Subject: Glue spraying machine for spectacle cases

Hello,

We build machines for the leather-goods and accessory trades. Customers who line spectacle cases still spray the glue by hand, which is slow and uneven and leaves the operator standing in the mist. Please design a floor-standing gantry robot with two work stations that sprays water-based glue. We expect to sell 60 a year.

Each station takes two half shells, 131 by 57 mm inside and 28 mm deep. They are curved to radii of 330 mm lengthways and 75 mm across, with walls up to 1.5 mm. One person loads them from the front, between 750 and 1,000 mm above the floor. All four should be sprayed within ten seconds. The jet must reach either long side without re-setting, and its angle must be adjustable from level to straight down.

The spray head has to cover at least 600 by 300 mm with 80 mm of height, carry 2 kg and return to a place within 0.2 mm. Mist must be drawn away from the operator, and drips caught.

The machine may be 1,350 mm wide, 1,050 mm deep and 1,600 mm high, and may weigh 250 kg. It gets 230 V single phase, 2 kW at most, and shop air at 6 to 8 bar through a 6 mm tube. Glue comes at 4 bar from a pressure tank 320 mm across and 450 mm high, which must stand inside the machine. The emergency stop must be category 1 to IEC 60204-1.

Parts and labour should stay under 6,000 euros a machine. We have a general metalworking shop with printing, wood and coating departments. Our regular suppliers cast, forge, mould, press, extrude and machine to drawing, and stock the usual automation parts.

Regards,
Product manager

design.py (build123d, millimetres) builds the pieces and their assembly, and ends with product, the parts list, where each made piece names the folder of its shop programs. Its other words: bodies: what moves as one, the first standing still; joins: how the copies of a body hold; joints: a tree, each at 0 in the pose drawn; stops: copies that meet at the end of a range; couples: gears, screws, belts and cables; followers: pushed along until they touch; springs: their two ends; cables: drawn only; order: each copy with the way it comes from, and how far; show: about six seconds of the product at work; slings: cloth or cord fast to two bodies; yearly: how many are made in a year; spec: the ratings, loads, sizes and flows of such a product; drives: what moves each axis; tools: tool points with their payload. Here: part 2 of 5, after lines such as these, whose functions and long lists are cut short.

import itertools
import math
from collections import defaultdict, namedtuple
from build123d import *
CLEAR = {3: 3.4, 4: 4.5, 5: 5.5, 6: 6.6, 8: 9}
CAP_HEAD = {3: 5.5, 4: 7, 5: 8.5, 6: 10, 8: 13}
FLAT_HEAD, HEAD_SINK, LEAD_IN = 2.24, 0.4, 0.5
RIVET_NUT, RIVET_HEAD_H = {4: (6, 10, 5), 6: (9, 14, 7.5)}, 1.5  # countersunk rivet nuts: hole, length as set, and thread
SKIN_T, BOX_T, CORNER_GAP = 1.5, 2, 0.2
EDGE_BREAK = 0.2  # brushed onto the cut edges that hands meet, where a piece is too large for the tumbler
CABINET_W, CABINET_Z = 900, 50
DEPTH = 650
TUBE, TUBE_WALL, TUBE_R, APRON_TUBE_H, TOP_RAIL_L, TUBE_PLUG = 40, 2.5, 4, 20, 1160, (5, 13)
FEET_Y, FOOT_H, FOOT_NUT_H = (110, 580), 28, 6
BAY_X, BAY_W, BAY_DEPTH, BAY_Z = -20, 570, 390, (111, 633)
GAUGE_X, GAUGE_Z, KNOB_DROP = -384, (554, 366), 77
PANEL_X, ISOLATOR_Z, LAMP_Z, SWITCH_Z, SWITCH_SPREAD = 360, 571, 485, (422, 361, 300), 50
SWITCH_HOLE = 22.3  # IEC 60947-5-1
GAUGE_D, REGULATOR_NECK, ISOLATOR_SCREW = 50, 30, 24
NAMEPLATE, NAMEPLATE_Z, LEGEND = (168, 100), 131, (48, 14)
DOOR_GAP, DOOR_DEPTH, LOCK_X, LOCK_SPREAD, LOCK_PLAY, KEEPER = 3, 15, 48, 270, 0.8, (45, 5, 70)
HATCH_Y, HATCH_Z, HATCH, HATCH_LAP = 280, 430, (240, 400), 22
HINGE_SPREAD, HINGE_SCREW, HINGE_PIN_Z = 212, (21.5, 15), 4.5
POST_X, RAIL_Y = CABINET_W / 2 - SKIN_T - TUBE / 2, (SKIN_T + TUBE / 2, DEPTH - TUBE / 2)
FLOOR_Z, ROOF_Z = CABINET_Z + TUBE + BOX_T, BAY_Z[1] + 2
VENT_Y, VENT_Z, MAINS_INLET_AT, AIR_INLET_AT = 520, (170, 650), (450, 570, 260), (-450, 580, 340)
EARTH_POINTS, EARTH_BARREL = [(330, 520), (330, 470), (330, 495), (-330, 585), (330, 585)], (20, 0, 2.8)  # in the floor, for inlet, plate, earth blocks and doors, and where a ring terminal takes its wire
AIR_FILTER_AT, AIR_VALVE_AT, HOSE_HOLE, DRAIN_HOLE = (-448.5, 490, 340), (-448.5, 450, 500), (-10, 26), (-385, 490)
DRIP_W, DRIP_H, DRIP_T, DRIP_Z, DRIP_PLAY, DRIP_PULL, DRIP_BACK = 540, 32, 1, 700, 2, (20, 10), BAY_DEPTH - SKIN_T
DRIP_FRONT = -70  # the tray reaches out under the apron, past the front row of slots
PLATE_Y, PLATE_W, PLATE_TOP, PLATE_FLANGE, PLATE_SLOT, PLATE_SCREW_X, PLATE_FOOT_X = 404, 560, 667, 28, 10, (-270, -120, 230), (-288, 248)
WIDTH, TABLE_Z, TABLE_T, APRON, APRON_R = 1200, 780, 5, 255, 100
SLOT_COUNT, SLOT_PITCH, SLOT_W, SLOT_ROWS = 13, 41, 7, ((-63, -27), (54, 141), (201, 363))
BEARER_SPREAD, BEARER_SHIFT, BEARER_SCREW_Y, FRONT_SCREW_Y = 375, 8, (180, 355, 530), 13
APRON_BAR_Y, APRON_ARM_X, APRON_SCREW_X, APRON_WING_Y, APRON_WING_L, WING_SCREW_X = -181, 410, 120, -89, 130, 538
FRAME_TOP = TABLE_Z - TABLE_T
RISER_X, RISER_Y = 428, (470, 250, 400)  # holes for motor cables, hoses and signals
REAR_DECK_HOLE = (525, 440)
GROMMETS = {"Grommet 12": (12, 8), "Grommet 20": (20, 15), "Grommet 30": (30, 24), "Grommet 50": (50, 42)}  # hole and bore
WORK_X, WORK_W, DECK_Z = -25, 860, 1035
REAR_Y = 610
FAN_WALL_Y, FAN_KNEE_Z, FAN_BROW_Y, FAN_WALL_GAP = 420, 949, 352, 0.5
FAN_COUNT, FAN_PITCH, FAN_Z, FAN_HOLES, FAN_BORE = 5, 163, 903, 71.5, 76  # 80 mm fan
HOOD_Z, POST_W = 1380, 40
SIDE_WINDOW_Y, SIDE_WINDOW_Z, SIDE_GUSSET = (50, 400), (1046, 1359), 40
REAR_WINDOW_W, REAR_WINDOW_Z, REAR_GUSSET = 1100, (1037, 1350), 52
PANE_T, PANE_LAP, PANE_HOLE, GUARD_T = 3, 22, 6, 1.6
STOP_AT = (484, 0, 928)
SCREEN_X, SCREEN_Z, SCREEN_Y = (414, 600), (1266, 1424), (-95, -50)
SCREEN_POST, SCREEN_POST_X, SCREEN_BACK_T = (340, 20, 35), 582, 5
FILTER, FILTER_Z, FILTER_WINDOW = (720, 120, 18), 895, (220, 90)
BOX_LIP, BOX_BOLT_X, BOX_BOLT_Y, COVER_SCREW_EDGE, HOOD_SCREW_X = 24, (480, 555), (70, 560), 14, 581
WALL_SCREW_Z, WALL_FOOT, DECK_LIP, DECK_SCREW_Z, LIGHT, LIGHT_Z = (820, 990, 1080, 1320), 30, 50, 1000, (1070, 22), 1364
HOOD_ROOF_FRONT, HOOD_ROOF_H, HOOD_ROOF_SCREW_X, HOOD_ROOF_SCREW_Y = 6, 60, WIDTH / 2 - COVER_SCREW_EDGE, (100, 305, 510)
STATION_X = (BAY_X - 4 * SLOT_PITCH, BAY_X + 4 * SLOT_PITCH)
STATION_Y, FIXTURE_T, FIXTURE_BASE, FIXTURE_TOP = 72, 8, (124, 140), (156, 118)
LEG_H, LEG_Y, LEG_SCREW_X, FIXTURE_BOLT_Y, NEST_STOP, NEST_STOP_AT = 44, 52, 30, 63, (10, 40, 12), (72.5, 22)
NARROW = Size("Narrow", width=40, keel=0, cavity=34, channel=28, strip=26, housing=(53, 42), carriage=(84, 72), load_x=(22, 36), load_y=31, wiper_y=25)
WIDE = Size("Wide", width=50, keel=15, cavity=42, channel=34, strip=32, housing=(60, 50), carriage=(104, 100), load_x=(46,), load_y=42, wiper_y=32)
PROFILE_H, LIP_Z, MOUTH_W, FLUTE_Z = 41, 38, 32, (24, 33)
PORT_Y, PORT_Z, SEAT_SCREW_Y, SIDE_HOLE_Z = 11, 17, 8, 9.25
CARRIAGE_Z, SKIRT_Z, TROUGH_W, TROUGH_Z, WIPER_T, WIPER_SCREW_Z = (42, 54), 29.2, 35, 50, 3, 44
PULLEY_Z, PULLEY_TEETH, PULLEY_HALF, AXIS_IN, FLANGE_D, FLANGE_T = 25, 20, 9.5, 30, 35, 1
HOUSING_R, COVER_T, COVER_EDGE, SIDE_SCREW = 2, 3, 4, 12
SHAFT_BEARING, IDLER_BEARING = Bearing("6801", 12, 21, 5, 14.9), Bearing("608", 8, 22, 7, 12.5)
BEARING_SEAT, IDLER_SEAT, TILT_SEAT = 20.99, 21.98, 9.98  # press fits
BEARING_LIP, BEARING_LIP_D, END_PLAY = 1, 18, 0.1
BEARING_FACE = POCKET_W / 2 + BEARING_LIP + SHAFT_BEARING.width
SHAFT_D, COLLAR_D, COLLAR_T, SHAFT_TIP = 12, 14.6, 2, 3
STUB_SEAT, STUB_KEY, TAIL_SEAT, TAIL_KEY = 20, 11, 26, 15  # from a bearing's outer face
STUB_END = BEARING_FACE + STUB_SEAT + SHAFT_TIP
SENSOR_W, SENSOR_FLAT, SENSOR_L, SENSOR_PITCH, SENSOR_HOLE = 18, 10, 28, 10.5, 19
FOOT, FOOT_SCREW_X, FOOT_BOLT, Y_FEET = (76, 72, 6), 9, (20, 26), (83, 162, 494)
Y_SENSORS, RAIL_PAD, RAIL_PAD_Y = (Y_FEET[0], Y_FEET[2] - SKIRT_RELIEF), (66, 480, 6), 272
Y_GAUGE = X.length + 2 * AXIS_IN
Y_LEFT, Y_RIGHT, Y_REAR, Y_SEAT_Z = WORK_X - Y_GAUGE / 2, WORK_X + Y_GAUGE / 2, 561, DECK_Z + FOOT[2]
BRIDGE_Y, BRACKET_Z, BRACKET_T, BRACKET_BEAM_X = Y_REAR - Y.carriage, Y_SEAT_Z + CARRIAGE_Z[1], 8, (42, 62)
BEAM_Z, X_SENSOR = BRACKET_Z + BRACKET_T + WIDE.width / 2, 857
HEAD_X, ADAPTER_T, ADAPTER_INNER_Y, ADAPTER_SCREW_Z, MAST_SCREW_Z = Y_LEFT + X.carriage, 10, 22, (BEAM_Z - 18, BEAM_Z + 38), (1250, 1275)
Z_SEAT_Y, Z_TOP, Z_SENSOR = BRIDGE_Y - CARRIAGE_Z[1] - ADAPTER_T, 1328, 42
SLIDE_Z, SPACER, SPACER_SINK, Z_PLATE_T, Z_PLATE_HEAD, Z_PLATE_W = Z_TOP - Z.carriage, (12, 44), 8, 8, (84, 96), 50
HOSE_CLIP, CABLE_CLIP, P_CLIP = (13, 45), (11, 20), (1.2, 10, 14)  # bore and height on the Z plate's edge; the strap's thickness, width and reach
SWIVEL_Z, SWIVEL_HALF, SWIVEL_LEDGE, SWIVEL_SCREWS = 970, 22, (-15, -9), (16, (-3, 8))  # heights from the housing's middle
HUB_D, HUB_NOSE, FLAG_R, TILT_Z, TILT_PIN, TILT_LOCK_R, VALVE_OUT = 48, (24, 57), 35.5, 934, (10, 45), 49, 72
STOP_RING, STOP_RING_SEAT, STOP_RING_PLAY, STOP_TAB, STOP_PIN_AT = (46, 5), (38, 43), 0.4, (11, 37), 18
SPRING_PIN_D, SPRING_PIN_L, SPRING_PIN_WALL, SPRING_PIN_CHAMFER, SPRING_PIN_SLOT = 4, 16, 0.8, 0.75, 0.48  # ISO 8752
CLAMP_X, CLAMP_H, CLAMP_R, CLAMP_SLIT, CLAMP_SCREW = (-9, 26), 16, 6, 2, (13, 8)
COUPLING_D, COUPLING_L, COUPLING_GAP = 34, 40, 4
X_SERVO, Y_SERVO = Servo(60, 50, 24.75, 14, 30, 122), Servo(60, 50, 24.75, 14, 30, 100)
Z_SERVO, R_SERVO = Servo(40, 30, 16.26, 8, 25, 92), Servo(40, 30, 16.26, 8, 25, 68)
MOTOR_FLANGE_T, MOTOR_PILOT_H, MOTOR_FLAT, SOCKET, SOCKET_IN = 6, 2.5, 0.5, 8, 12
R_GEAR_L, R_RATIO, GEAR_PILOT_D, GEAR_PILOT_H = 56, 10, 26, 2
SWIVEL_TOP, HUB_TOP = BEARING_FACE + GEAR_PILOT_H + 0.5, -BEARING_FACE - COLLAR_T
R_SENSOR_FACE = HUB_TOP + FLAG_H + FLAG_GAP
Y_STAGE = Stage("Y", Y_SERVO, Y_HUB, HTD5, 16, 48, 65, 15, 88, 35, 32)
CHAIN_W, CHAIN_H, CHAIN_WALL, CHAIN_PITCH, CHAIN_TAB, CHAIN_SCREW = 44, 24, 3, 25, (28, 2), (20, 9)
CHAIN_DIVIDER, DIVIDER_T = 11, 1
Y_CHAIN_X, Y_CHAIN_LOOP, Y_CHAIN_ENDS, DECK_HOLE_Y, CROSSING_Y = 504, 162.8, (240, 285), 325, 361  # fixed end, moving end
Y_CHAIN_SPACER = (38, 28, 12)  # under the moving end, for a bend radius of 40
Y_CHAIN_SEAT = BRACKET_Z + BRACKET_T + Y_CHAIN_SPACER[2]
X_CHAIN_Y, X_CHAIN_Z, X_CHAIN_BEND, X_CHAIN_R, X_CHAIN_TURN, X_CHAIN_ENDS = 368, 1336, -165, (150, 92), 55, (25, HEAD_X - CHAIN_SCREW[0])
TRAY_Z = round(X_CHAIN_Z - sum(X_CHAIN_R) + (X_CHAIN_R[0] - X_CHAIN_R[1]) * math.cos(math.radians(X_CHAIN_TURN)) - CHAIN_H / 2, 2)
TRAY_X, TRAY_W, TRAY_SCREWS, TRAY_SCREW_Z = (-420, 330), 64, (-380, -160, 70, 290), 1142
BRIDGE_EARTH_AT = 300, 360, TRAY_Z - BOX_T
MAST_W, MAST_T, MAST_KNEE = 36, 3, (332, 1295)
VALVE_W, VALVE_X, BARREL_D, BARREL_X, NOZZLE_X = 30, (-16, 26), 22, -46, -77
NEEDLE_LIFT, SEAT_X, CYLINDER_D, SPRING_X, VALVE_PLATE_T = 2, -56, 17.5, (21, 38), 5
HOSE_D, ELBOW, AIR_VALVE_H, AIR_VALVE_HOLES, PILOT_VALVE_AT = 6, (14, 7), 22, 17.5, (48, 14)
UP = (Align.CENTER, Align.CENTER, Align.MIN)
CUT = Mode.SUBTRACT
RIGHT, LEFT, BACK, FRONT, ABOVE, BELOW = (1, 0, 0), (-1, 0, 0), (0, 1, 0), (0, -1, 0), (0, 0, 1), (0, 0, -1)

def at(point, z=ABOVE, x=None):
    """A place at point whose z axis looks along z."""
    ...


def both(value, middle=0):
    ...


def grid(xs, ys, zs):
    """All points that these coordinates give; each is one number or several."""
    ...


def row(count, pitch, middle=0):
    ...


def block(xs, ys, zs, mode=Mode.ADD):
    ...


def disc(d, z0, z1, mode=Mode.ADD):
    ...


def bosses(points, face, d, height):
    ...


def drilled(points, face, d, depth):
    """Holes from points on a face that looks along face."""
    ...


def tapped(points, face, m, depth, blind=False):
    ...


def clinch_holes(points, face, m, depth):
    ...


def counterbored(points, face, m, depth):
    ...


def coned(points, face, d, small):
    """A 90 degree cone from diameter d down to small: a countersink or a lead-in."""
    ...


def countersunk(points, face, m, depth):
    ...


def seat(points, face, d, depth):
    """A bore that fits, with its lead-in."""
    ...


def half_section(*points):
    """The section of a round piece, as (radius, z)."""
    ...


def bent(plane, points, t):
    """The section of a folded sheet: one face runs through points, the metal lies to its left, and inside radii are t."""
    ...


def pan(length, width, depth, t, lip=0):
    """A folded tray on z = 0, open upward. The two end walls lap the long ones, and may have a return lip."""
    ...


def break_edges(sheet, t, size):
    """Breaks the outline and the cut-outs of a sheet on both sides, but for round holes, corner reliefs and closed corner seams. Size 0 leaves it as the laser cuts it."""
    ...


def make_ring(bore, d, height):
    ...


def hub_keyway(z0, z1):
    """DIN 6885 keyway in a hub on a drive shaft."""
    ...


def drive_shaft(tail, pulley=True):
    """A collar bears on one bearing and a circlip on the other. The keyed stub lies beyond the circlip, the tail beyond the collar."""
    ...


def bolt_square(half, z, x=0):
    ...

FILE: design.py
def make_coupling():
    """Keyed on the module's shaft at -z; it holds the cross shaft by its clamp alone, so that the bridge can be squared. Its disc gives where the two modules are out of line."""
    half, gap, r = COUPLING_L / 2, COUPLING_GAP / 2, (COUPLING_D + SHAFT_D) / 4 - 1
    screws = both((half + gap) / 2)
    with BuildPart() as coupling:
        for s in (-1, 1):
            disc(COUPLING_D, s * gap, s * half)
        chamfer(coupling.edges().filter_by(GeomType.CIRCLE), LEAD_IN)
        disc(SHAFT_D, *both(half), CUT)
        hub_keyway(-half, 0)
        block((-COUPLING_D, 0), both(0.6), both(half), CUT)
        drilled(grid(-r, COUPLING_D / 2, screws), BACK, 7.6, COUPLING_D / 2 - 5)
        bosses(grid(-r, -5, screws), BACK, 4, 10)
        bosses(grid(-r, 5, screws), BACK, CAP_HEAD[4], 4)
        add(make_sleeve(SHAFT_D + 2, COUPLING_D - 1, *both(0.3)))
        for s in (-1, 1):
            with PolarLocations(r + 1.5, 2, 45 * s):
                disc(6, 0, s * gap)
    return coupling.part


def make_cross_shaft():
    with BuildPart() as shaft:
        disc(SHAFT_D, *both(Y_GAUGE / 2 - STUB_END - 1))
    return shaft.part


def make_sensor(height):
    """It lies on z = 0 and looks along +y."""
    with BuildPart() as sensor:
        block(both(SENSOR_W / 2), (SENSOR_HOLE - SENSOR_L, SENSOR_HOLE), (0, height))
        fillet(sensor.edges().filter_by(Axis.Y), 1.5)
        drilled(grid(both(SENSOR_PITCH / 2), 0, height), ABOVE, 3.3, height)
    return sensor.part


# ---------------------------------------------------------------- bridge, head and swivel

def make_module_foot():
    length, width, t = FOOT
    with BuildPart() as foot:
        block(both(length / 2), both(width / 2), (-t, 0))
        fillet(foot.edges().filter_by(Axis.Z), 4)
        countersunk(grid(both(FOOT_SCREW_X), both(SEAT_SCREW_Y), -t), BELOW, 4, t)
        drilled(grid(both(FOOT_BOLT[0]), both(FOOT_BOLT[1]), 0), ABOVE, CLEAR[5] + 0.5, t)
    return foot.part


def bracket_beam_holes(inward):
    return grid(both(SIDE_SCREW), both(SIDE_SCREW, -PULLEY_Z), 0) + grid([inward * x for x in BRACKET_BEAM_X], -SIDE_HOLE_Z, 0)


def bridge_bracket(inward, outward):
    """Its origin is the middle of a Y carriage's top."""
    half, reach = NARROW.carriage[0] / 2 + WIPER_T, BRACKET_BEAM_X[1] + 10
    with BuildPart() as bracket:
        with BuildSketch() as outline:
            Polygon(*[(inward * x, y) for x, y in ((-outward, -half), (22, -half), (reach, -PROFILE_H / 2), (reach, WIDE.keel), (40, half), (-outward, half))][::inward], align=None)
            fillet(outline.vertices(), 3)
        extrude(amount=BRACKET_T)
        countersunk(bracket_beam_holes(inward), BELOW, 4, BRACKET_T)
        drilled(grid(both(NARROW.load_y), NARROW.load_x, BRACKET_T), ABOVE, CLEAR[5] + 0.5, BRACKET_T)
    return bracket.part


def make_left_bridge_bracket():
    return bridge_bracket(1, NARROW.carriage[1] / 2 + 1)


def make_right_bridge_bracket():
    with BuildPart() as bracket:
        add(bridge_bracket(-1, Y_CHAIN_X + CHAIN_W / 2 - Y_RIGHT))
        tapped(grid(both(CHAIN_SCREW[1], Y_CHAIN_X - Y_RIGHT), Y_CHAIN_ENDS[1] + CHAIN_SCREW[0] - BRIDGE_Y, BRACKET_T), ABOVE, 4, BRACKET_T)
    return bracket.part


def make_chain_spacer():
    """Lifts the Y chain's moving end off the right bridge bracket."""
    width, length, t = Y_CHAIN_SPACER
    with BuildPart() as spacer:
        block(both(width / 2), both(length / 2), (-t, 0))
        drilled(grid(both(CHAIN_SCREW[1]), 0, 0), ABOVE, CLEAR[4], t)
    return spacer.part


def make_adapter_plate():
    """Between the X carriage and the Z module; y points up."""
    with BuildPart() as plate:
        block(both(WIDE.carriage[0] / 2 + WIPER_T), both(WIDE.carriage[1] / 2), (0, ADAPTER_T))
        fillet(plate.edges().filter_by(Axis.Z), 3)
        countersunk(grid(both(SEAT_SCREW_Y), [z - BEAM_Z for z in ADAPTER_SCREW_Z], 0), BELOW, 4, ADAPTER_T)
        counterbored(grid(both(WIDE.load_x[0]), both(WIDE.load_y) + both(ADAPTER_INNER_Y), ADAPTER_T), ABOVE, 5, ADAPTER_T)
        tapped(grid(PILOT_VALVE_AT[0], both(AIR_VALVE_HOLES, PILOT_VALVE_AT[1]), ADAPTER_T), ABOVE, 3, ADAPTER_T)
    return plate.part


def make_slide_spacer():
    with BuildPart() as spacer:
        block(both(SPACER[0] / 2), both(NARROW.carriage[0] / 2), (0, SPACER[1]))
        drilled(grid(0, both(NARROW.load_x[0]), SPACER[1]), ABOVE, CLEAR[5], SPACER[1])
        drilled(grid(0, both(NARROW.load_x[0]), SPACER[1]), ABOVE, CAP_HEAD[5] + 0.5, SPACER_SINK)
        tapped(grid(0, both(NARROW.load_x[1]), SPACER[1]), ABOVE, 5, 14, blind=True)
    return spacer.part


def make_z_plate():
    """Its origin faces the middle of the Z carriage; y points up."""
    foot = SWIVEL_Z - SLIDE_Z
    with BuildPart() as plate:
        with BuildSketch() as outline:
            with Locations((0, 3)):
                Rectangle(*Z_PLATE_HEAD)
            Rectangle(Z_PLATE_W, -foot - SWIVEL_LEDGE[1] - 0.5, align=(Align.CENTER, Align.MAX))
            fillet(outline.vertices().filter_by_position(Axis.Y, -Z_PLATE_HEAD[1], Z_PLATE_HEAD[1]), 3.2)
        extrude(amount=Z_PLATE_T)
        countersunk(grid(both(NARROW.load_y), both(NARROW.load_x[1]), Z_PLATE_T), ABOVE, 5, Z_PLATE_T)
        countersunk(grid(both(SWIVEL_SCREWS[0]), [foot + z for z in SWIVEL_SCREWS[1]], Z_PLATE_T), ABOVE, 4, Z_PLATE_T)
        tapped(grid(both(SENSOR_PITCH / 2), foot + R_SENSOR_FACE + SENSOR_HOLE, Z_PLATE_T), ABOVE, 3, Z_PLATE_T)
        tapped(grid(Z_PLATE_HEAD[0] / 2, (HOSE_CLIP[1], CABLE_CLIP[1]), Z_PLATE_T / 2), RIGHT, 4, 9, blind=True)
    return plate.part


STOP_PINS = grid(both(STOP_PIN_AT), STOP_PIN_AT, HUB_TOP + 0.5)
STOP_RING_TURN = round(45 - math.degrees(math.asin((STOP_TAB[0] + SPRING_PIN_D) / 2 / math.hypot(STOP_PIN_AT, STOP_PIN_AT))), 1)


def make_stop_ring():
    """Turns freely on the housing's boss. The hub's flag screw takes its tab along until that meets a pin, at 190 degrees each way."""
    with BuildPart() as ring:
        with BuildSketch() as outline:
            Circle(STOP_RING[0] / 2)
            Rectangle(*STOP_TAB, align=(Align.CENTER, Align.MIN))
            fillet(outline.vertices().group_by(Axis.Y)[-1], 1)
            Circle((STOP_RING_SEAT[0] + STOP_RING_PLAY) / 2, mode=CUT)
        extrude(amount=STOP_RING[1])
    return ring.part


def make_swivel_housing():
    top = SWIVEL_TOP
    with BuildPart() as housing:
        block(both(SWIVEL_HALF), both(SWIVEL_HALF), (SWIVEL_LEDGE[0], top))
        block(both(SWIVEL_HALF), (-SWIVEL_HALF - Z_PLATE_T, 0), SWIVEL_LEDGE)
        disc(STOP_RING_SEAT[0], -BEARING_FACE, 0)
        disc(STOP_RING_SEAT[1], HUB_TOP + STOP_RING[1] + STOP_RING_PLAY, 0)
        drilled(STOP_PINS, BELOW, SPRING_PIN_D, SPRING_PIN_L)
        disc(BEARING_LIP_D, -top, top, CUT)
        for z, face in zip(both(BEARING_FACE), (BELOW, ABOVE)):
            seat([(0, 0, z)], face, BEARING_SEAT, SHAFT_BEARING.width)
        seat([(0, 0, top)], ABOVE, GEAR_PILOT_D, top - BEARING_FACE)
        tapped(bolt_square(R_SERVO.bolt, top), ABOVE, 4, 9, blind=True)
        tapped(grid(both(SWIVEL_SCREWS[0]), -SWIVEL_HALF, SWIVEL_SCREWS[1]), FRONT, 4, 9, blind=True)
    return housing.part


def make_swivel_spindle():
    return drive_shaft(True, pulley=False)


def make_swivel_hub():
    """Its origin is that of the housing. The nose carries the tilt pin, and a steel screw as the home sensor's flag; the valve's clamp is pushed home against it."""
    top, low = HUB_TOP, -BEARING_FACE - TAIL_SEAT
    with BuildPart() as hub:
        with BuildSketch(Plane.XY.offset(low)) as outline:
            Circle(HUB_D / 2)
            Rectangle(*HUB_NOSE, align=(Align.CENTER, Align.MAX))
            fillet(outline.vertices().filter_by_position(Axis.Y, -HUB_D / 2, -1), 7)
        extrude(amount=top - low)
        seat([(0, 0, top)], ABOVE, SHAFT_D, top - low)
        hub_keyway(low, top)
        seat([(0, -HUB_NOSE[1], TILT_Z - SWIVEL_Z)], FRONT, TILT_SEAT, TILT_PIN[1] - VALVE_OUT - VALVE_W / 2 + HUB_NOSE[1] + 1)
        tapped([(0, -FLAG_R, top)], ABOVE, 6, top - low)
        tapped([(HUB_NOSE[0] / 2, -TILT_LOCK_R, TILT_Z - SWIVEL_Z)], RIGHT, 5, HUB_NOSE[0] / 2)
    return hub.part


def make_valve_clamp():
    """Its origin lies on the tilt pin."""
    with BuildPart() as clamp:
        block(CLAMP_X, both(VALVE_W / 2), both(CLAMP_H / 2))
        fillet(clamp.edges().filter_by(Axis.Y).group_by(Axis.Z)[-1], CLAMP_R)
        seat([(0, VALVE_W / 2, 0)], BACK, TILT_PIN[0], VALVE_W)
        block((0, CLAMP_X[1]), both(VALVE_W), both(CLAMP_SLIT / 2), CUT)
        drilled(grid(CLAMP_SCREW[0], both(CLAMP_SCREW[1]), CLAMP_H / 2), ABOVE, CLEAR[5], CLAMP_H)
    return clamp.part


# ---------------------------------------------------------------- cable chains

def y_chain_path():
    """The chain's middle line from its fixed end, in the plane of y and z."""
    low, high = DECK_Z + CHAIN_H / 2, Y_CHAIN_SEAT + CHAIN_H / 2
    with BuildLine() as path:
        run = Line((Y_CHAIN_ENDS[0], low), (Y_CHAIN_LOOP, low))
        loop = JernArc(run @ 1, run % 1, (high - low) / 2, -180)
        Line(loop @ 1, (Y_CHAIN_ENDS[1], high))
    return path.wire()


def x_chain_path():
    """The chain's middle line from its moving end, in the plane of x and z."""
    with BuildLine() as path:
        run = Line((X_CHAIN_ENDS[1], X_CHAIN_Z), (X_CHAIN_BEND, X_CHAIN_Z))
        sag = JernArc(run @ 1, run % 1, X_CHAIN_R[0], X_CHAIN_TURN)
        loop = JernArc(sag @ 1, sag % 1, X_CHAIN_R[1], 180 - X_CHAIN_TURN)
        Line(loop @ 1, (X_CHAIN_ENDS[0], (loop @ 1).Y))
    return path.wire()


def make_cable_chain(path):
    """Two dividers and a shelf in every other link keep signals, motor cables, hoses and encoder cables apart."""
    count = round(path.length / CHAIN_PITCH)
    pins = [path @ (k / count) for k in range(count + 1)]
    links = [Location((a + b) / 2, math.degrees(math.atan2(b.Y - a.Y, b.X - a.X))) for a, b in zip(pins, pins[1:])]
    with BuildPart() as chain:
        for side in (-1, 1):
            with BuildSketch(Plane.XY.offset(side * (CHAIN_W / 2 - CHAIN_WALL))):
                with Locations(*links):
                    Rectangle(path.length / count, CHAIN_H - 1)
            extrude(amount=side * (CHAIN_WALL - 1))
            bosses([(p.X, p.Y, side * (CHAIN_W / 2 - CHAIN_WALL)) for p in pins], (0, 0, side), CHAIN_H - 0.4, CHAIN_WALL)
            drilled([(p.X, p.Y, side * CHAIN_W / 2) for p in pins], (0, 0, side), 7, 1)
        with Locations(*links):
            with Locations(*grid(0, both(CHAIN_H / 2 - 1.75), 0)):
                Box(10, 2, CHAIN_W - CHAIN_WALL)
        with Locations(*links[::2]):
            with Locations(*grid(0, 0, both(CHAIN_DIVIDER))):
                Box(8, CHAIN_H - 3.5, DIVIDER_T)
        with Locations(*[Location(path @ ((k + 0.5) / count), link.orientation) for k, link in enumerate(links)][::2]):
            Box(6, DIVIDER_T, 2 * CHAIN_DIVIDER)
        for end in (pins[0], pins[-1]):
            floor = end.Y - CHAIN_H / 2
            block((end.X - 4, end.X + CHAIN_TAB[0]), (floor, floor + CHAIN_TAB[1]), both(CHAIN_W / 2 - 0.5))
            drilled(grid(end.X + CHAIN_SCREW[0], floor, both(CHAIN_SCREW[1])), FRONT, CLEAR[4], CHAIN_TAB[1])
    return chain.part


def make_chain_tray(edge_break=EDGE_BREAK):
    front, low = BRIDGE_Y + WIDE.keel, TRAY_Z - BOX_T
    with BuildPart() as tray:
        extrude(bent(Plane.YZ.offset(TRAY_X[0]), [(front, TRAY_SCREW_Z + 8), (front, low), (front + TRAY_W, low), (front + TRAY_W, low + 18)], BOX_T), TRAY_X[1] - TRAY_X[0], dir=RIGHT)
        drilled(grid(TRAY_SCREWS, front, TRAY_SCREW_Z), FRONT, CLEAR[4], BOX_T)
        clinch_holes(grid(X_CHAIN_ENDS[0] + CHAIN_SCREW[0], both(CHAIN_SCREW[1], X_CHAIN_Y), TRAY_Z), ABOVE, 4, BOX_T)
        drilled([BRIDGE_EARTH_AT], BELOW, 5, BOX_T)
        break_edges(tray, BOX_T, edge_break)
    return tray.part


def make_chain_mast():
    """Carries the X chain's moving end behind the Z motor."""
    (y, z), top = MAST_KNEE, X_CHAIN_Z - CHAIN_H / 2
    with BuildPart() as mast:
        extrude(bent(Plane.YZ, [(X_CHAIN_Y + CHAIN_W / 2, top), (y, top), (y, z), (Z_SEAT_Y, z), (Z_SEAT_Y, MAST_SCREW_Z[0] - 10)], MAST_T), MAST_W / 2, both=True)
        drilled(grid(both(SEAT_SCREW_Y), Z_SEAT_Y, MAST_SCREW_Z), FRONT, CLEAR[4], MAST_T)
        clinch_holes(grid(0, both(CHAIN_SCREW[1], X_CHAIN_Y), top), ABOVE, 4, MAST_T)
    return mast.part


# ---------------------------------------------------------------- spray valve
# The needle lies along z with the nozzle toward -z; y points to the clamp and x to the swivel.

VALVE_PORTS = {"glue": ((0, 38, -34), BACK), "control": ((VALVE_W / 2, 4, 12), RIGHT), "atomising": ((VALVE_W / 2, -8, 16), RIGHT)}
VALVE_PLATE_SCREWS = [(10, 10), (-10, -10)]


def passage(start, end, d, mode=CUT):
    way = Vector(end) - Vector(start)
    with Locations(Plane(start, z_dir=way)):
        Cylinder(d / 2, way.length, align=UP, mode=mode)


def make_valve_body():
    glue, control, atomising = (port for port, _ in VALVE_PORTS.values())
    with BuildPart() as body:
        block(both(VALVE_W / 2), both(VALVE_W / 2), VALVE_X)
        chamfer(body.edges().filter_by(Axis.Z), 1)
        disc(BARREL_D, BARREL_X, VALVE_X[0])
        bosses([(0, 0, glue[2])], BACK, 12, glue[1])
        bosses([(0, 18, glue[2])], BACK, 15, 8)
        passage((-8, -4, -38), (-24, -14, 14), 14, Mode.ADD)  # barrel of the fan-jet screw
        passage((-24, -14, 13), (-25.2, -14.8, 18), 6, Mode.ADD)
        passage((-24.9, -14.6, 17), (-27, -15.9, 24), 12, Mode.ADD)
        disc(CYLINDER_D, 8, VALVE_X[1], CUT)
        disc(8, -4, 8, CUT)
        disc(5, BARREL_X, -4, CUT)
        disc(8, BARREL_X, BARREL_X + 6, CUT)
        for port, face in VALVE_PORTS.values():
            tapped([port], face, 5, 4.5)
        passage(glue, (0, 0, glue[2]), 3)
        passage(control, (0, *control[1:]), 2.5)
        passage((11.5, *atomising[1:]), (6, -5, BARREL_X - 1), 2.5)
        tapped(grid(both(CLAMP_SCREW[1]), VALVE_W / 2, CLAMP_SCREW[0]), BACK, 5, 7)
        tapped([(*p, VALVE_X[1]) for p in VALVE_PLATE_SCREWS], ABOVE, 4, 7)
    return body.part


def make_valve_nozzle():
    with BuildPart() as nozzle:
        revolve(half_section((0.5, NOZZLE_X), (1, NOZZLE_X), (1.5, -62), (4, -55), (4, BARREL_X - 3), (6, BARREL_X - 3), (6, BARREL_X), (4, BARREL_X), (4, BARREL_X + 6), (2.5, BARREL_X + 6), (2.5, SEAT_X + 1), (1.5, SEAT_X), (0.5, SEAT_X - 2)), Axis.Z)
    return nozzle.part


def make_valve_air_cap():
    with BuildPart() as cap:
        revolve(half_section((9.3, BARREL_X), (9.3, -49), (6, -54), (2.6, -60), (5, -60), (8, -63), (10, -62), (10, -50), (11, -50), (11, BARREL_X)), Axis.Z)
        for s in (-1, 1):
            block(both(BARREL_D), (s * 4, s * BARREL_D), (-64, -58), CUT)  # leaves the two horns
    return cap.part


def make_valve_collar():
    with BuildPart() as collar:
        revolve(half_section((10.1, -52), (12.5, -52), (12.5, -42), (BARREL_D / 2, -42), (BARREL_D / 2, -50), (10.1, -50)), Axis.Z)
        with PolarLocations(12.7, 24):
            disc(1.4, -52, -42, CUT)
    return collar.part


def make_valve_needle():
    r, groove = CYLINDER_D / 2 - 0.05, 7.25
    with BuildPart() as needle:
        revolve(half_section((0, SEAT_X - 3), (1.5, SEAT_X), (1.5, 16), (r, 16), (r, 17.3), (groove, 17.3), (groove, 19.7), (r, 19.7), (r, SPRING_X[0]), (2, SPRING_X[0]), (2, SPRING_X[1] - NEEDLE_LIFT), (0, SPRING_X[1] - NEEDLE_LIFT)), Axis.Z)
    return needle.part


def make_valve_o_ring():
    with BuildPart() as ring:
        with Locations((0, 0, 18.5)):
            Torus(8, 0.89)  # 14 x 1.78
    return ring.part


def make_sleeve(bore, d, z0, z1):
    with BuildPart() as sleeve:
        disc(d, z0, z1)
        disc(bore, z0, z1, CUT)
    return sleeve.part


def make_valve_plate():
    with BuildPart() as plate:
        block(both(VALVE_W / 2), both(VALVE_W / 2), (VALVE_X[1], VALVE_X[1] + VALVE_PLATE_T))
        chamfer(plate.edges().filter_by(Axis.Z), 1)
        disc(16, VALVE_X[1], SPRING_X[1] + 5)
        disc(10, VALVE_X[1], SPRING_X[1] + 5, CUT)
        countersunk([(*p, VALVE_X[1] + VALVE_PLATE_T) for p in VALVE_PLATE_SCREWS], ABOVE, 4, VALVE_PLATE_T)
    return plate.part


def make_valve_knob():
    with BuildPart() as knob:
        disc(20, SPRING_X[1] + 7, SPRING_X[1] + 16)
        chamfer(knob.edges().filter_by(GeomType.CIRCLE), 0.8)
        with PolarLocations(10.2, 20):
            disc(1.4, SPRING_X[1] + 11, SPRING_X[1] + 16, CUT)
        disc(10, SPRING_X[1], SPRING_X[1] + 7)
    return knob.part


def make_elbow_fitting():
    """M5 at -z; the 6 mm tube leaves toward +x."""
    with BuildPart() as elbow:
        disc(5, -4, 0)
        disc(10, 0, 12)
        bosses([(0, 0, ELBOW[1])], RIGHT, 9.5, ELBOW[0])
        drilled([(ELBOW[0], 0, ELBOW[1])], RIGHT, HOSE_D, ELBOW[0] - 4)
        drilled([(ELBOW[0], 0, ELBOW[1])], RIGHT, 3, ELBOW[0] + 1.5)
        disc(2.5, -4, ELBOW[1], CUT)
    return elbow.part


def make_air_valve():
    """It lies on z = 0 with its spool along y and its coil at +y; push-in ports face +z."""
    with BuildPart() as valve:
        block(both(8), both(22), (0, AIR_VALVE_H))
        block(both(9), (22, 60), (0, AIR_VALVE_H + 4))
        fillet(valve.edges().filter_by(Axis.Y).filter_by_position(Axis.Z, 1, 2 * AIR_VALVE_H), 1.5)
        bosses(grid(0, both(6), AIR_VALVE_H), ABOVE, 10.5, 8)
        drilled(grid(0, both(6), AIR_VALVE_H + 8), ABOVE, HOSE_D, 10)
        drilled(grid(0, both(AIR_VALVE_HOLES), AIR_VALVE_H), ABOVE, 3.3, AIR_VALVE_H)
    return valve.part


# ---------------------------------------------------------------- cabinet
# Tubes lie along x about their middles. The large sheets keep the machine's coordinates.

CROSS_L, CROSS_Y = RAIL_Y[1] - RAIL_Y[0] - TUBE, sum(RAIL_Y) / 2
SILL_L = CROSS_L + TUBE - BOX_T
SILL_Y = RAIL_Y[1] - (TUBE + SILL_L) / 2
POST_L, KNEE_L = FRAME_TOP - TUBE - CABINET_Z, FEET_Y[0] - RAIL_Y[0]
ARM_L = SKIN_T - APRON_BAR_Y - TUBE / 2
WING_X = APRON_ARM_X + (TUBE + APRON_WING_L) / 2
RAIL_SCREW_X = (*both(BEARER_SPREAD, BAY_X), *row(3, 6 * SLOT_PITCH, BAY_X))
APRON_SCREWS_X = (*both(APRON_ARM_X), *both(APRON_SCREW_X))
TABLE_SCREW_ROWS = [*[grid(RAIL_SCREW_X, FRONT_SCREW_Y + y - RAIL_Y[0], TABLE_Z) for y in RAIL_Y], *[grid(x, BEARER_SCREW_Y, TABLE_Z) for x in both(BEARER_SPREAD, BAY_X)],
                    grid(APRON_SCREWS_X, APRON_BAR_Y, TABLE_Z), *[grid(x, APRON_WING_Y, TABLE_Z) for x in both(WING_SCREW_X)]]  # one row to a tube
TABLE_SCREWS = sum(TABLE_SCREW_ROWS, [])
FIXTURE_BOLTS = grid(both(SLOT_PITCH), -FIXTURE_BOLT_Y, 0) + grid(both(SLOT_PITCH / 2), FIXTURE_BOLT_Y, 0)
STATION_BOLTS = [(station + x, STATION_Y + y, TABLE_Z) for station in STATION_X for x, y, _ in FIXTURE_BOLTS]
HINGE_X, DOOR_Z, LOCK_GRIP = POST_X - (TUBE + DOOR_GAP) / 2, (CABINET_Z + FRAME_TOP) / 2, DOOR_DEPTH + KEEPER[1] + LOCK_PLAY
HINGE_SCREW_Z = [z for hinge in both(HINGE_SPREAD, DOOR_Z) for z in both(HINGE_SCREW[1], hinge)]
HATCH_SCREWS = both((HATCH[0] + HATCH_LAP) / 2, HATCH_Y), row(3, HATCH[1] / 2, HATCH_Z)
GAUGES, REGULATORS = grid(GAUGE_X, 0, GAUGE_Z), grid(GAUGE_X, 0, [z - KNOB_DROP for z in GAUGE_Z])
ISOLATOR_AT, LAMP_AT, RESET_AT = (PANEL_X, 0, ISOLATOR_Z), (PANEL_X, 0, LAMP_Z), (PANEL_X - SWITCH_SPREAD, 0, SWITCH_Z[2])
SELECTORS = [p for p in grid(both(SWITCH_SPREAD, PANEL_X), 0, SWITCH_Z) if p != RESET_AT]
LEGENDS = (grid(GAUGE_X, 0, [z - 41 for z in GAUGE_Z]) + grid(PANEL_X, 0, (ISOLATOR_Z + 51, LAMP_Z + 23))
           + grid(both(SWITCH_SPREAD, PANEL_X), 0, [z + 26 for z in SWITCH_Z[:2]]) + [(RESET_AT[0], 0, RESET_AT[2] + 23)])
NAMEPLATE_SCREWS = grid(both(NAMEPLATE[0] / 2 - 6, PANEL_X), 0, both(NAMEPLATE[1] / 2 - 15, NAMEPLATE_Z))
PLATE_FOOT_SCREWS, PLATE_TOP_SCREWS = grid(PLATE_FOOT_X, PLATE_Y + PLATE_FLANGE - 11, FLOOR_Z + BOX_T), grid(PLATE_SCREW_X, PLATE_Y, PLATE_TOP - 13)
FLOOR_NUTS, ROOF_NUTS = [(x, y, FLOOR_Z - BOX_T) for x, y, *_ in PLATE_FOOT_SCREWS + EARTH_POINTS], [(x, y - 2 * BOX_T, z) for x, y, z in PLATE_TOP_SCREWS]


def shifted(points, by):
    return [tuple(Vector(p) + Vector(by)) for p in points]


def tube(length, height=TUBE, width=TUBE, wall=TUBE_WALL, nuts=(), m=6):
    """nuts: places for rivet nuts in its upper wall."""
    with BuildPart() as piece:
        with BuildSketch(Plane.YZ):
            RectangleRounded(width, height, TUBE_R)
            RectangleRounded(width - 2 * wall, height - 2 * wall, TUBE_R - wall, mode=CUT)
        extrude(amount=length / 2, both=True)
        if nuts:
            points, hole = [(x, y, height / 2) for x, y in nuts], RIVET_NUT[m][0]
            drilled(points, ABOVE, hole, wall)
            coned(points, ABOVE, hole + 2 * RIVET_HEAD_H, hole)
    return piece.part


def make_tube_plug(height):
    head, depth = TUBE_PLUG
    with BuildPart() as plug:
        with BuildSketch():
            RectangleRounded(TUBE, height, TUBE_R)
        extrude(amount=head)
        chamfer(plug.edges().group_by(Axis.Z)[-1], 2)
        with BuildSketch():  # its ribs drawn as one sleeve
            RectangleRounded(TUBE - 2 * TUBE_WALL, height - 2 * TUBE_WALL, TUBE_R - TUBE_WALL)
            Rectangle(TUBE - 4 * TUBE_WALL, height - 4 * TUBE_WALL, mode=CUT)
        extrude(amount=-depth)
    return plug.part


def make_front_post():
    """It stands over a front foot, clear of the panel's switches and gauges."""
    return tube(POST_L - TUBE)


def make_post_knee():
    return tube(KNEE_L)


def make_hinge_post():
    """Its sawn ends lie bare beside the doors, and are brushed."""
    with BuildPart() as post:
        add(tube(POST_L, nuts=[(z - CABINET_Z - POST_L / 2, 0) for z in HINGE_SCREW_Z], m=4))
        ends = post.faces().filter_by(Axis.X)
        chamfer(ends.edges(), EDGE_BREAK)
    return post.part


def make_bottom_rail():
    return tube(2 * POST_X - TUBE)


def make_foot_rail():
    with BuildPart() as rail:
        add(tube(SILL_L))
        drilled([(y - SILL_Y, 0, TUBE / 2) for y in FEET_Y], ABOVE, 14, TUBE_WALL)
    return rail.part


def make_top_rail():
    with BuildPart() as rail:
        add(tube(TOP_RAIL_L, nuts=[(x, FRONT_SCREW_Y - RAIL_Y[0]) for x in RAIL_SCREW_X]))
        drilled([(x, y - RAIL_Y[0], TUBE / 2) for x, y, _ in STATION_BOLTS if y < TUBE], ABOVE, CLEAR[6], TUBE_WALL)  # room for the tips of the fixtures' screws
    return rail.part


def make_table_bearer():
    return tube(CROSS_L, nuts=[(y - CROSS_Y, BEARER_SHIFT) for y in BEARER_SCREW_Y])


def make_apron_arm():
    return tube(ARM_L, APRON_TUBE_H)


def make_apron_bar():
    return tube(2 * APRON_ARM_X + TUBE, APRON_TUBE_H, nuts=[(x, 0) for x in APRON_SCREWS_X])


def make_apron_outrigger():
    return tube(APRON_WING_L, APRON_TUBE_H, nuts=[(WING_SCREW_X - WING_X, 0)])


def make_foot_boss():
    return make_ring(12, 24, CABINET_Z - FOOT_H - FOOT_NUT_H)


def make_levelling_foot():
    with BuildPart() as foot:
        revolve(half_section((0, -FOOT_H), (25, -FOOT_H), (25, 4 - FOOT_H), (12, 14 - FOOT_H), (5, 15 - FOOT_H), (5, 0), (6, 0), (6, 49), (5, 50), (0, 50)), Axis.Z)
        with BuildSketch():
            RegularPolygon(8.5, 6, major_radius=False)
        extrude(amount=-7)
    return foot.part

def make_cabinet_shell(edge_break=EDGE_BREAK):
    half = CABINET_W / 2
    with BuildPart() as shell:
        extrude(bent(Plane.XY.offset(CABINET_Z), [(-half, DEPTH), (-half, 0), (half, 0), (half, DEPTH)], SKIN_T), FRAME_TOP - CABINET_Z, dir=ABOVE)
        for y in RAIL_Y:
            block(both(CABINET_W), both(TUBE / 2 + SKIN_T, y), (FRAME_TOP - TUBE, FRAME_TOP), CUT)
        block(both(BAY_W / 2, BAY_X), (0, SKIN_T), BAY_Z, CUT)
        block(both(DRIP_W / 2 + DRIP_PLAY, BAY_X), (0, SKIN_T), (DRIP_Z, FRAME_TOP), CUT)
        drilled(GAUGES, FRONT, GAUGE_D + 0.5, SKIN_T)
        drilled(REGULATORS, FRONT, REGULATOR_NECK + 0.5, SKIN_T)
        drilled([*SELECTORS, LAMP_AT], FRONT, SWITCH_HOLE, SKIN_T)
        drilled([RESET_AT, ISOLATOR_AT], FRONT, 12.3, SKIN_T)
        drilled(grid(both(ISOLATOR_SCREW, PANEL_X), 0, both(ISOLATOR_SCREW, ISOLATOR_Z)), FRONT, CLEAR[4], SKIN_T)
        clinch_holes(NAMEPLATE_SCREWS, FRONT, 3, SKIN_T)
        drilled([MAINS_INLET_AT], RIGHT, 20.3, SKIN_T)
        drilled([AIR_INLET_AT], LEFT, 16.3, SKIN_T)
        drilled(grid(-half, both(14, AIR_FILTER_AT[1]), AIR_FILTER_AT[2]), LEFT, CLEAR[4], SKIN_T)
        drilled(grid(-half, AIR_VALVE_AT[1], both(AIR_VALVE_HOLES, AIR_VALVE_AT[2])), LEFT, CLEAR[3], SKIN_T)
        clinch_holes(grid(half, *HATCH_SCREWS), RIGHT, 4, CABINET_W)
        with BuildSketch(Plane.YZ):
            with Locations((HATCH_Y, HATCH_Z)):
                RectangleRounded(*HATCH, 10)
            with Locations(*[(VENT_Y, z) for z in VENT_Z]):
                with GridLocations(0, 12, 1, 6):
                    SlotOverall(120, 5)
        extrude(amount=half, both=True, mode=CUT)
        break_edges(shell, SKIN_T, edge_break)
    return shell.part


def make_hatch(edge_break=EDGE_BREAK):
    """Gives a hand the way to the backs of the panel's switches, gauges and regulators."""
    with BuildPart() as hatch:
        block(both(SKIN_T / 2), both(HATCH[0] / 2 + HATCH_LAP, HATCH_Y), both(HATCH[1] / 2 + HATCH_LAP / 2, HATCH_Z))
        fillet(hatch.edges().filter_by(Axis.X), 8)
        drilled(grid(SKIN_T / 2, *HATCH_SCREWS), RIGHT, CLEAR[4] + 0.5, SKIN_T)
        break_edges(hatch, SKIN_T, edge_break)
    return hatch.part


def make_cabinet_floor():
    with BuildPart() as floor:
        block(both(POST_X), (SKIN_T, RAIL_Y[1]), (FLOOR_Z - BOX_T, FLOOR_Z))
        for x, y, _ in grid(both(POST_X), (FEET_Y[0], RAIL_Y[1]), 0):
            block(both(TUBE / 2 + 1, x), both(TUBE / 2 + 1, y), (0, FLOOR_Z), CUT)
        clinch_holes(FLOOR_NUTS, BELOW, 5, BOX_T)
        drilled([(*DRAIN_HOLE, FLOOR_Z)], ABOVE, GROMMETS["Grommet 12"][0], BOX_T)
    return floor.part


def make_bay_wall():
    left, right = both(BAY_W / 2, BAY_X)
    with BuildPart() as wall:
        extrude(bent(Plane.XY.offset(FLOOR_Z), [(left, SKIN_T), (left, BAY_DEPTH), (right, BAY_DEPTH), (right, SKIN_T)], SKIN_T), ROOF_Z - FLOOR_Z, dir=ABOVE)
    return wall.part


def make_bay_floor():
    left, right = both(BAY_W / 2, BAY_X)
    with BuildPart() as floor:
        extrude(bent(Plane.XZ.offset(-SKIN_T), [(right, FLOOR_Z), (right, BAY_Z[0]), (left, BAY_Z[0]), (left, FLOOR_Z)], SKIN_T), BAY_DEPTH - 2 * SKIN_T, dir=BACK)
    return floor.part


def make_bay_roof():
    """The electrical plate is screwed to its raised rear edge."""
    back = PLATE_Y - BOX_T
    with BuildPart() as roof:
        extrude(bent(Plane.YZ.offset(BAY_X), [(SKIN_T, ROOF_Z), (back, ROOF_Z), (back, PLATE_TOP)], BOX_T), BAY_W / 2 + 8, both=True)
        clinch_holes(ROOF_NUTS, FRONT, 5, BOX_T)
        drilled([(*HOSE_HOLE, ROOF_Z)], BELOW, GROMMETS["Grommet 20"][0], BOX_T)
    return roof.part


def make_tray_housing():
    """Guides the drip tray. With its bulkhead it reaches up to the table, and shuts the slots off from the electrics."""
    left, right = both(DRIP_W / 2 + DRIP_PLAY, BAY_X)
    with BuildPart() as housing:
        extrude(bent(Plane.XZ.offset(-SKIN_T), [(right, FRAME_TOP), (right, DRIP_Z), (left, DRIP_Z), (left, FRAME_TOP)], SKIN_T), DRIP_BACK - SKIN_T, dir=BACK)
        block(both(CABINET_W), (0, SKIN_T + TUBE), (FRAME_TOP - TUBE, FRAME_TOP), CUT)
    return housing.part


def make_tray_bulkhead():
    with BuildPart() as bulkhead:
        block(both(DRIP_W / 2 + DRIP_PLAY + SKIN_T, BAY_X), (DRIP_BACK, DRIP_BACK + SKIN_T), (DRIP_Z - SKIN_T, FRAME_TOP))
    return bulkhead.part


def make_drip_tray(edge_break=EDGE_BREAK):
    """A drawer under the apron, drawn out to the front by its folded pull. Its two cheeks are TIG welded on all round, so that it is tight."""
    out, down = DRIP_PULL
    pull = [(DRIP_FRONT - out - down, DRIP_H - down), (DRIP_FRONT - out, DRIP_H)]
    with BuildPart() as tray:
        extrude(bent(Plane.YZ, [*pull, (DRIP_FRONT, DRIP_H), (DRIP_FRONT, 0), (DRIP_BACK, 0), (DRIP_BACK, DRIP_H)], DRIP_T), DRIP_W / 2 - DRIP_T, both=True)
        break_edges(tray, DRIP_T, edge_break)
    return tray.part


def make_tray_cheek():
    with BuildPart() as cheek:
        block(both(DRIP_T / 2), (DRIP_FRONT, DRIP_BACK), (0, DRIP_H))
        fillet(cheek.edges().filter_by(Axis.X).group_by(Axis.Z)[0], 2 * DRIP_T)
    return cheek.part


def make_door_keeper():
    with BuildPart() as keeper:
        block(both(KEEPER[0] / 2), (-KEEPER[1], 0), both(KEEPER[2] / 2))
    return keeper.part


def make_door(edge_break=EDGE_BREAK):
    """Its outer face lies on z = 0, and x runs from the cabinet's middle to the hinges."""
    with BuildPart() as door:
        add(Pos(HINGE_X / 2, 0, 0) * pan(HINGE_X - DOOR_GAP, POST_L - TUBE - 2 * DOOR_GAP, DOOR_DEPTH, SKIN_T))
        clinch_holes(grid(HINGE_X - HINGE_SCREW[0], [z - DOOR_Z for z in HINGE_SCREW_Z], 0), BELOW, 4, SKIN_T)
        drilled([(HINGE_X - HINGE_SCREW[0], 0, 0)], BELOW, 5, SKIN_T)  # earth stud
        with BuildSketch():  # 19 mm cam locks
            with Locations(*grid(LOCK_X, both(LOCK_SPREAD), 0)):
                Circle(9.6)
                with GridLocations(0, 20.2, 1, 2):
                    Rectangle(20, 4, mode=CUT)
        extrude(amount=SKIN_T, mode=CUT)
        break_edges(door, SKIN_T, edge_break)
    return door.part


def make_hinge_leaf(side):
    """side: 1 for the frame's leaf, which has the pin and the outer knuckles."""
    with BuildPart() as leaf:
        block((side * 5, side * 29), both(25), (0, 2))
        for ys in [(-25, -10.1), (10.1, 25)] if side > 0 else [(-10, 10)]:
            bosses([(0, ys[0], HINGE_PIN_Z)], BACK, 2 * HINGE_PIN_Z - 0.4, ys[1] - ys[0])
            block((0, side * 5), ys, (0, 2))
        if side > 0:
            bosses([(0, -25, HINGE_PIN_Z)], BACK, 5, 50)
        else:
            drilled([(0, -25, HINGE_PIN_Z)], FRONT, 5.1, 50)
        drilled(grid(side * HINGE_SCREW[0], both(HINGE_SCREW[1]), 2), ABOVE, CLEAR[4] + 0.5, 2)
    return leaf.part


def make_lock_barrel():
    with BuildPart() as barrel:
        disc(19, -16, 0)
        block(both(10), both(8), (-16, 0), Mode.INTERSECT)
        disc(23, 0, 2.5)
        disc(13.1, -16, 2.5, CUT)
    return barrel.part


def make_lock_plug():
    with BuildPart() as plug:
        disc(13, -LOCK_GRIP, 2.5)
        block(both(3), both(3), (-LOCK_GRIP - 1.8, 0))
        block(both(1), both(4), (-10, 2.5), CUT)
        tapped([(0, 0, -LOCK_GRIP - 2)], BELOW, 4, 10)
    return plug.part


def make_lock_cam():
    with BuildPart() as cam:
        block((-8, 35), both(8), (-LOCK_GRIP - 2, -LOCK_GRIP))
        fillet(cam.edges().filter_by(Axis.Z), 5)
        block(both(3), both(3), (-LOCK_GRIP - 2, 0), CUT)
    return cam.part


# ---------------------------------------------------------------- table, side boxes, fan wall and hood

WALL_SCREW_X = row(4, FAN_PITCH, WORK_X)
FANS = grid(row(FAN_COUNT, FAN_PITCH, WORK_X), FAN_WALL_Y, FAN_Z)
FAN_SCREWS = [p for x, y, z in FANS for p in grid(both(FAN_HOLES / 2, x), y, both(FAN_HOLES / 2, z))]
SIDE_PANE_STUDS = both((SIDE_WINDOW_Y[1] - SIDE_WINDOW_Y[0] + PANE_LAP) / 2, sum(SIDE_WINDOW_Y) / 2), row(3, 130, sum(SIDE_WINDOW_Z) / 2)
REAR_PANE_STUDS = grid(row(5, 250), REAR_Y + BOX_T, (REAR_WINDOW_Z[0] - PANE_LAP + 3, REAR_WINDOW_Z[1] + PANE_LAP / 2))
FILTER_SCREWS = grid(row(3, 320), REAR_Y + BOX_T, both(FILTER[1] / 2 + 16, FILTER_Z))
COVER_SCREWS = both(REAR_Y / 2 - COVER_SCREW_EDGE, REAR_Y / 2), row(3, 100, (TABLE_Z + DECK_Z) / 2)
LIGHT_STUDS = grid(both(LIGHT[0] / 2 + 8), REAR_Y, LIGHT_Z)
POST_SCREWS, POST_HOLE, POST_DROP = grid(SCREEN_POST_X, 0, (1300, 1360)), (SCREEN_POST_X, 0, 1330), (SCREEN_POST_X, 55, DECK_Z + BOX_T)
SCREEN_POST_AT = SCREEN_POST_X, BOX_T + SCREEN_POST[1] / 2, DECK_Z + BOX_T + SCREEN_POST[0] / 2
SCREEN_BACK_SCREWS = grid((SCREEN_X[0] + 20, SCREEN_X[1] - POST_W - 20), 0, (SCREEN_Z[0] + 13, SCREEN_Z[1] - 13))
PLENUM_HOLE, Y_MOTOR_HOLE = (WORK_X + WORK_W / 2, 525, 900), (Y_RIGHT + BEARING_FACE - Y_SERVO.length + SOCKET_IN, 525, DECK_Z)


def make_table(edge_break=EDGE_BREAK):
    with BuildPart() as table:
        with BuildSketch(Plane.XY.offset(FRAME_TOP)) as top:
            with Locations((0, (DEPTH - APRON) / 2)):
                Rectangle(WIDTH, DEPTH + APRON)
            fillet(top.vertices().group_by(Axis.Y)[0], APRON_R)
            for y0, y1 in SLOT_ROWS:
                with Locations(*grid(row(SLOT_COUNT, SLOT_PITCH, BAY_X), (y0 + y1) / 2, 0)):
                    SlotOverall(y1 - y0, SLOT_W, rotation=90, mode=CUT)
        extrude(amount=TABLE_T)
        break_edges(table, TABLE_T, edge_break)
        countersunk(TABLE_SCREWS, ABOVE, 6, TABLE_T)
        drilled(grid(RISER_X, RISER_Y, TABLE_Z), ABOVE, 38, TABLE_T)
        drilled(grid([v for x in BOX_BOLT_X for v in both(x)], BOX_BOLT_Y, TABLE_Z), ABOVE, CLEAR[8] + 1, TABLE_T)
        tapped(grid(WALL_SCREW_X, FAN_WALL_Y + WALL_FOOT - 12, TABLE_Z) + STATION_BOLTS, ABOVE, 5, TABLE_T)
    return table.part


def foot_bolts(x, z):
    return grid(both(FOOT_BOLT[1], x), [y for foot in Y_FEET for y in both(FOOT_BOLT[0], Y_REAR - foot)], z)


def side_box(side):
    """A tray on its side, open outward."""
    inner, outer = WORK_X + side * WORK_W / 2, side * (WIDTH / 2 - SKIN_T)
    with BuildPart() as box:
        add(at((inner, REAR_Y / 2, (TABLE_Z + DECK_Z) / 2), (side, 0, 0)) * pan(REAR_Y, DECK_Z - TABLE_Z, abs(outer - inner), BOX_T, BOX_LIP))
        drilled(grid([side * x for x in BOX_BOLT_X], BOX_BOLT_Y, TABLE_Z), BELOW, CLEAR[8], BOX_T)
        drilled(foot_bolts(WORK_X + side * Y_GAUGE / 2, DECK_Z), ABOVE, CLEAR[5], BOX_T)
        clinch_holes(grid(side * HOOD_SCREW_X, REAR_Y, WALL_SCREW_Z[:2]), BACK, 5, BOX_T)
        clinch_holes(grid(outer, *COVER_SCREWS), (side, 0, 0), 4, BOX_T)
    return box.part


def make_left_side_box(edge_break=EDGE_BREAK):
    with BuildPart() as box:
        add(side_box(-1))
        break_edges(box, BOX_T, edge_break)
    return box.part


def make_right_side_box(edge_break=EDGE_BREAK):
    case_x = Y_RIGHT + BEARING_FACE
    with BuildPart() as box:
        add(side_box(1))
        drilled([STOP_AT], FRONT, SWITCH_HOLE, BOX_T)
        drilled(grid(RISER_X, RISER_Y, TABLE_Z), BELOW, GROMMETS["Grommet 30"][0], BOX_T)
        drilled([(Y_CHAIN_X, DECK_HOLE_Y, DECK_Z)], ABOVE, GROMMETS["Grommet 50"][0], BOX_T)
        drilled([(*REAR_DECK_HOLE, DECK_Z)], ABOVE, GROMMETS["Grommet 20"][0], BOX_T)
        clinch_holes(grid(both(CHAIN_SCREW[1], Y_CHAIN_X), Y_CHAIN_ENDS[0] + CHAIN_SCREW[0], DECK_Z), ABOVE, 4, BOX_T)
        drilled([(*POST_DROP[:2], DECK_Z)], ABOVE, GROMMETS["Grommet 12"][0] + 8, BOX_T)
        drilled([PLENUM_HOLE], LEFT, GROMMETS["Grommet 30"][0], BOX_T)
        block((case_x - 2, case_x + Y_STAGE.depth + 8), (Y_REAR - Y_STAGE.width / 2 - 1, REAR_Y - BOX_T), (DECK_Z - BOX_T, DECK_Z), CUT)
        break_edges(box, BOX_T, edge_break)
    return box.part


def make_rail_pad():
    width, length, t = RAIL_PAD
    with BuildPart() as pad:
        block(both(width / 2), both(length / 2, RAIL_PAD_Y), (-t, 0))
        tapped(foot_bolts(0, 0), ABOVE, 5, t)
    return pad.part


def make_side_cover(edge_break=EDGE_BREAK):
    with BuildPart() as cover:
        block(both(SKIN_T / 2), (1, REAR_Y - 1), (TABLE_Z + 0.5, DECK_Z - 0.5))
        fillet(cover.edges().filter_by(Axis.X), 2)
        drilled(grid(SKIN_T / 2, *COVER_SCREWS), RIGHT, CLEAR[4] + 1, SKIN_T)
        break_edges(cover, SKIN_T, edge_break)
    return cover.part


def make_fan_wall(edge_break=EDGE_BREAK):
    section = [(REAR_Y, DECK_Z - DECK_LIP), (REAR_Y, DECK_Z), (FAN_BROW_Y, DECK_Z), (FAN_WALL_Y, FAN_KNEE_Z), (FAN_WALL_Y, TABLE_Z), (FAN_WALL_Y + WALL_FOOT, TABLE_Z)]
    with BuildPart() as wall:
        extrude(bent(Plane.YZ.offset(WORK_X), section, BOX_T), WORK_W / 2 - FAN_WALL_GAP, both=True)
        drilled(FANS, FRONT, FAN_BORE, BOX_T)
        drilled(FAN_SCREWS, FRONT, CLEAR[4], BOX_T)
        drilled([Y_MOTOR_HOLE], ABOVE, GROMMETS["Grommet 20"][0], BOX_T)
        drilled(grid(WALL_SCREW_X, FAN_WALL_Y + WALL_FOOT - 12, TABLE_Z), BELOW, CLEAR[5] + 0.5, BOX_T)
        clinch_holes(grid(WALL_SCREW_X, REAR_Y, DECK_SCREW_Z), BACK, 5, BOX_T)
        break_edges(wall, BOX_T, edge_break)
    return wall.part


def make_fan_frame():
    """Air enters at z = 0."""
    with BuildPart() as frame:
        with BuildSketch(Plane.XY, Plane.XY.offset(20)):
            RectangleRounded(80, 80, 4)
        extrude(amount=5)
        disc(79, 0, 25)
        disc(FAN_BORE, 0, 25, CUT)
        disc(35, 22, 25)
        with PolarLocations(0, 2, angular_range=180):
            block(both(FAN_BORE / 2 + 1), both(2), (22, 25))
        bosses(bolt_square(FAN_HOLES / 2, 0), ABOVE, 8, 25)
        drilled(bolt_square(FAN_HOLES / 2, 0), BELOW, CLEAR[4], 25)
    return frame.part


def make_fan_rotor():
    with BuildPart() as rotor:
        with Locations((0, 0, 11.5)):
            with PolarLocations(26, 7):
                Box(26, 20, 1.2, rotation=(48, 0, 0))
        disc(FAN_BORE - 2, 0, 22, Mode.INTERSECT)
        disc(35, 1, 21.8)
    return rotor.part


def make_fan_guard():
    with BuildPart() as guard:
        with BuildSketch():  # round wire drawn square
            for r in range(38, 9, -7):
                Circle(r + 0.7)
                Circle(r - 0.7, mode=CUT)
            with PolarLocations(29, 4, 45):
                Rectangle(39, 1.6)
            with GridLocations(FAN_HOLES, FAN_HOLES, 2, 2):
                Circle(4)
                Circle(CLEAR[4] / 2, mode=CUT)
        extrude(amount=GUARD_T)
    return guard.part


def hood_side(side, edge_break):
    """Its front flange is the hood's post."""
    inner, (y0, y1), (z0, z1) = side * (WIDTH / 2 - POST_W), SIDE_WINDOW_Y, SIDE_WINDOW_Z
    with BuildPart() as wall:
        add(at((inner, REAR_Y / 2, (DECK_Z + HOOD_Z) / 2), (side, 0, 0)) * pan(REAR_Y, HOOD_Z - DECK_Z, POST_W, BOX_T))
        with BuildSketch(Plane.YZ.offset(inner)):
            Polygon((y0, z0), (y1, z0), (y1, z1 - SIDE_GUSSET), (y1 - SIDE_GUSSET, z1), (y0, z1), align=None)
        extrude(amount=BOX_T, both=True, mode=CUT)
        drilled(grid(inner, *SIDE_PANE_STUDS), (-side, 0, 0), 4, BOX_T)
        drilled(grid(side * HOOD_ROOF_SCREW_X, HOOD_ROOF_SCREW_Y, HOOD_Z), ABOVE, CLEAR[4] + 1, BOX_T)
        clinch_holes(grid(side * HOOD_SCREW_X, REAR_Y, WALL_SCREW_Z[2:]), BACK, 5, BOX_T)
        break_edges(wall, BOX_T, edge_break)
    return wall.part


def make_left_hood_side(edge_break=EDGE_BREAK):
    return hood_side(-1, edge_break)


def make_right_hood_side(edge_break=EDGE_BREAK):
    with BuildPart() as wall:
        add(hood_side(1, edge_break))
        drilled(POST_SCREWS, FRONT, CLEAR[5] + 1, BOX_T)
        drilled([POST_HOLE], FRONT, GROMMETS["Grommet 12"][0], BOX_T)
        drilled([POST_DROP], ABOVE, GROMMETS["Grommet 12"][0], BOX_T)
    return wall.part


def make_hood_roof(edge_break=EDGE_BREAK):
    """A folded lid whose lips lie on the hood sides; it clears the hoses when the slide is up."""
    with BuildPart() as roof:
        add(at((0, (HOOD_ROOF_FRONT + DEPTH) / 2, HOOD_Z + HOOD_ROOF_H), BELOW, RIGHT) * pan(WIDTH, DEPTH - HOOD_ROOF_FRONT, HOOD_ROOF_H, BOX_T, BOX_LIP))
        clinch_holes(grid(both(HOOD_ROOF_SCREW_X), HOOD_ROOF_SCREW_Y, HOOD_Z), BELOW, 4, BOX_T)
        break_edges(roof, BOX_T, edge_break)
    return roof.part


def make_screen_post():
    """Stiffens the right hood side's flange under the screen. Screws and key pass through its rear wall."""
    half, screws, cable = SCREEN_POST[1] / 2, [z - SCREEN_POST_AT[2] for _, _, z in POST_SCREWS], POST_HOLE[2] - SCREEN_POST_AT[2]
    with BuildPart() as post:
        add(tube(*SCREEN_POST, wall=BOX_T))
        drilled(grid([*screws, cable], 0, half), ABOVE, GROMMETS["Grommet 12"][0], BOX_T)
        drilled(grid(screws, 0, -half), BELOW, CLEAR[5], BOX_T)
        drilled(grid(cable, 0, -half), BELOW, GROMMETS["Grommet 12"][0] + 6, BOX_T)
    return post.part


def make_side_pane():
    with BuildPart() as pane:
        block(both(PANE_T / 2), (SIDE_WINDOW_Y[0] - PANE_LAP, SIDE_WINDOW_Y[1] + PANE_LAP), (DECK_Z + 5, HOOD_Z - 5))
        drilled(grid(PANE_T / 2, *SIDE_PANE_STUDS), RIGHT, PANE_HOLE, PANE_T)
    return pane.part
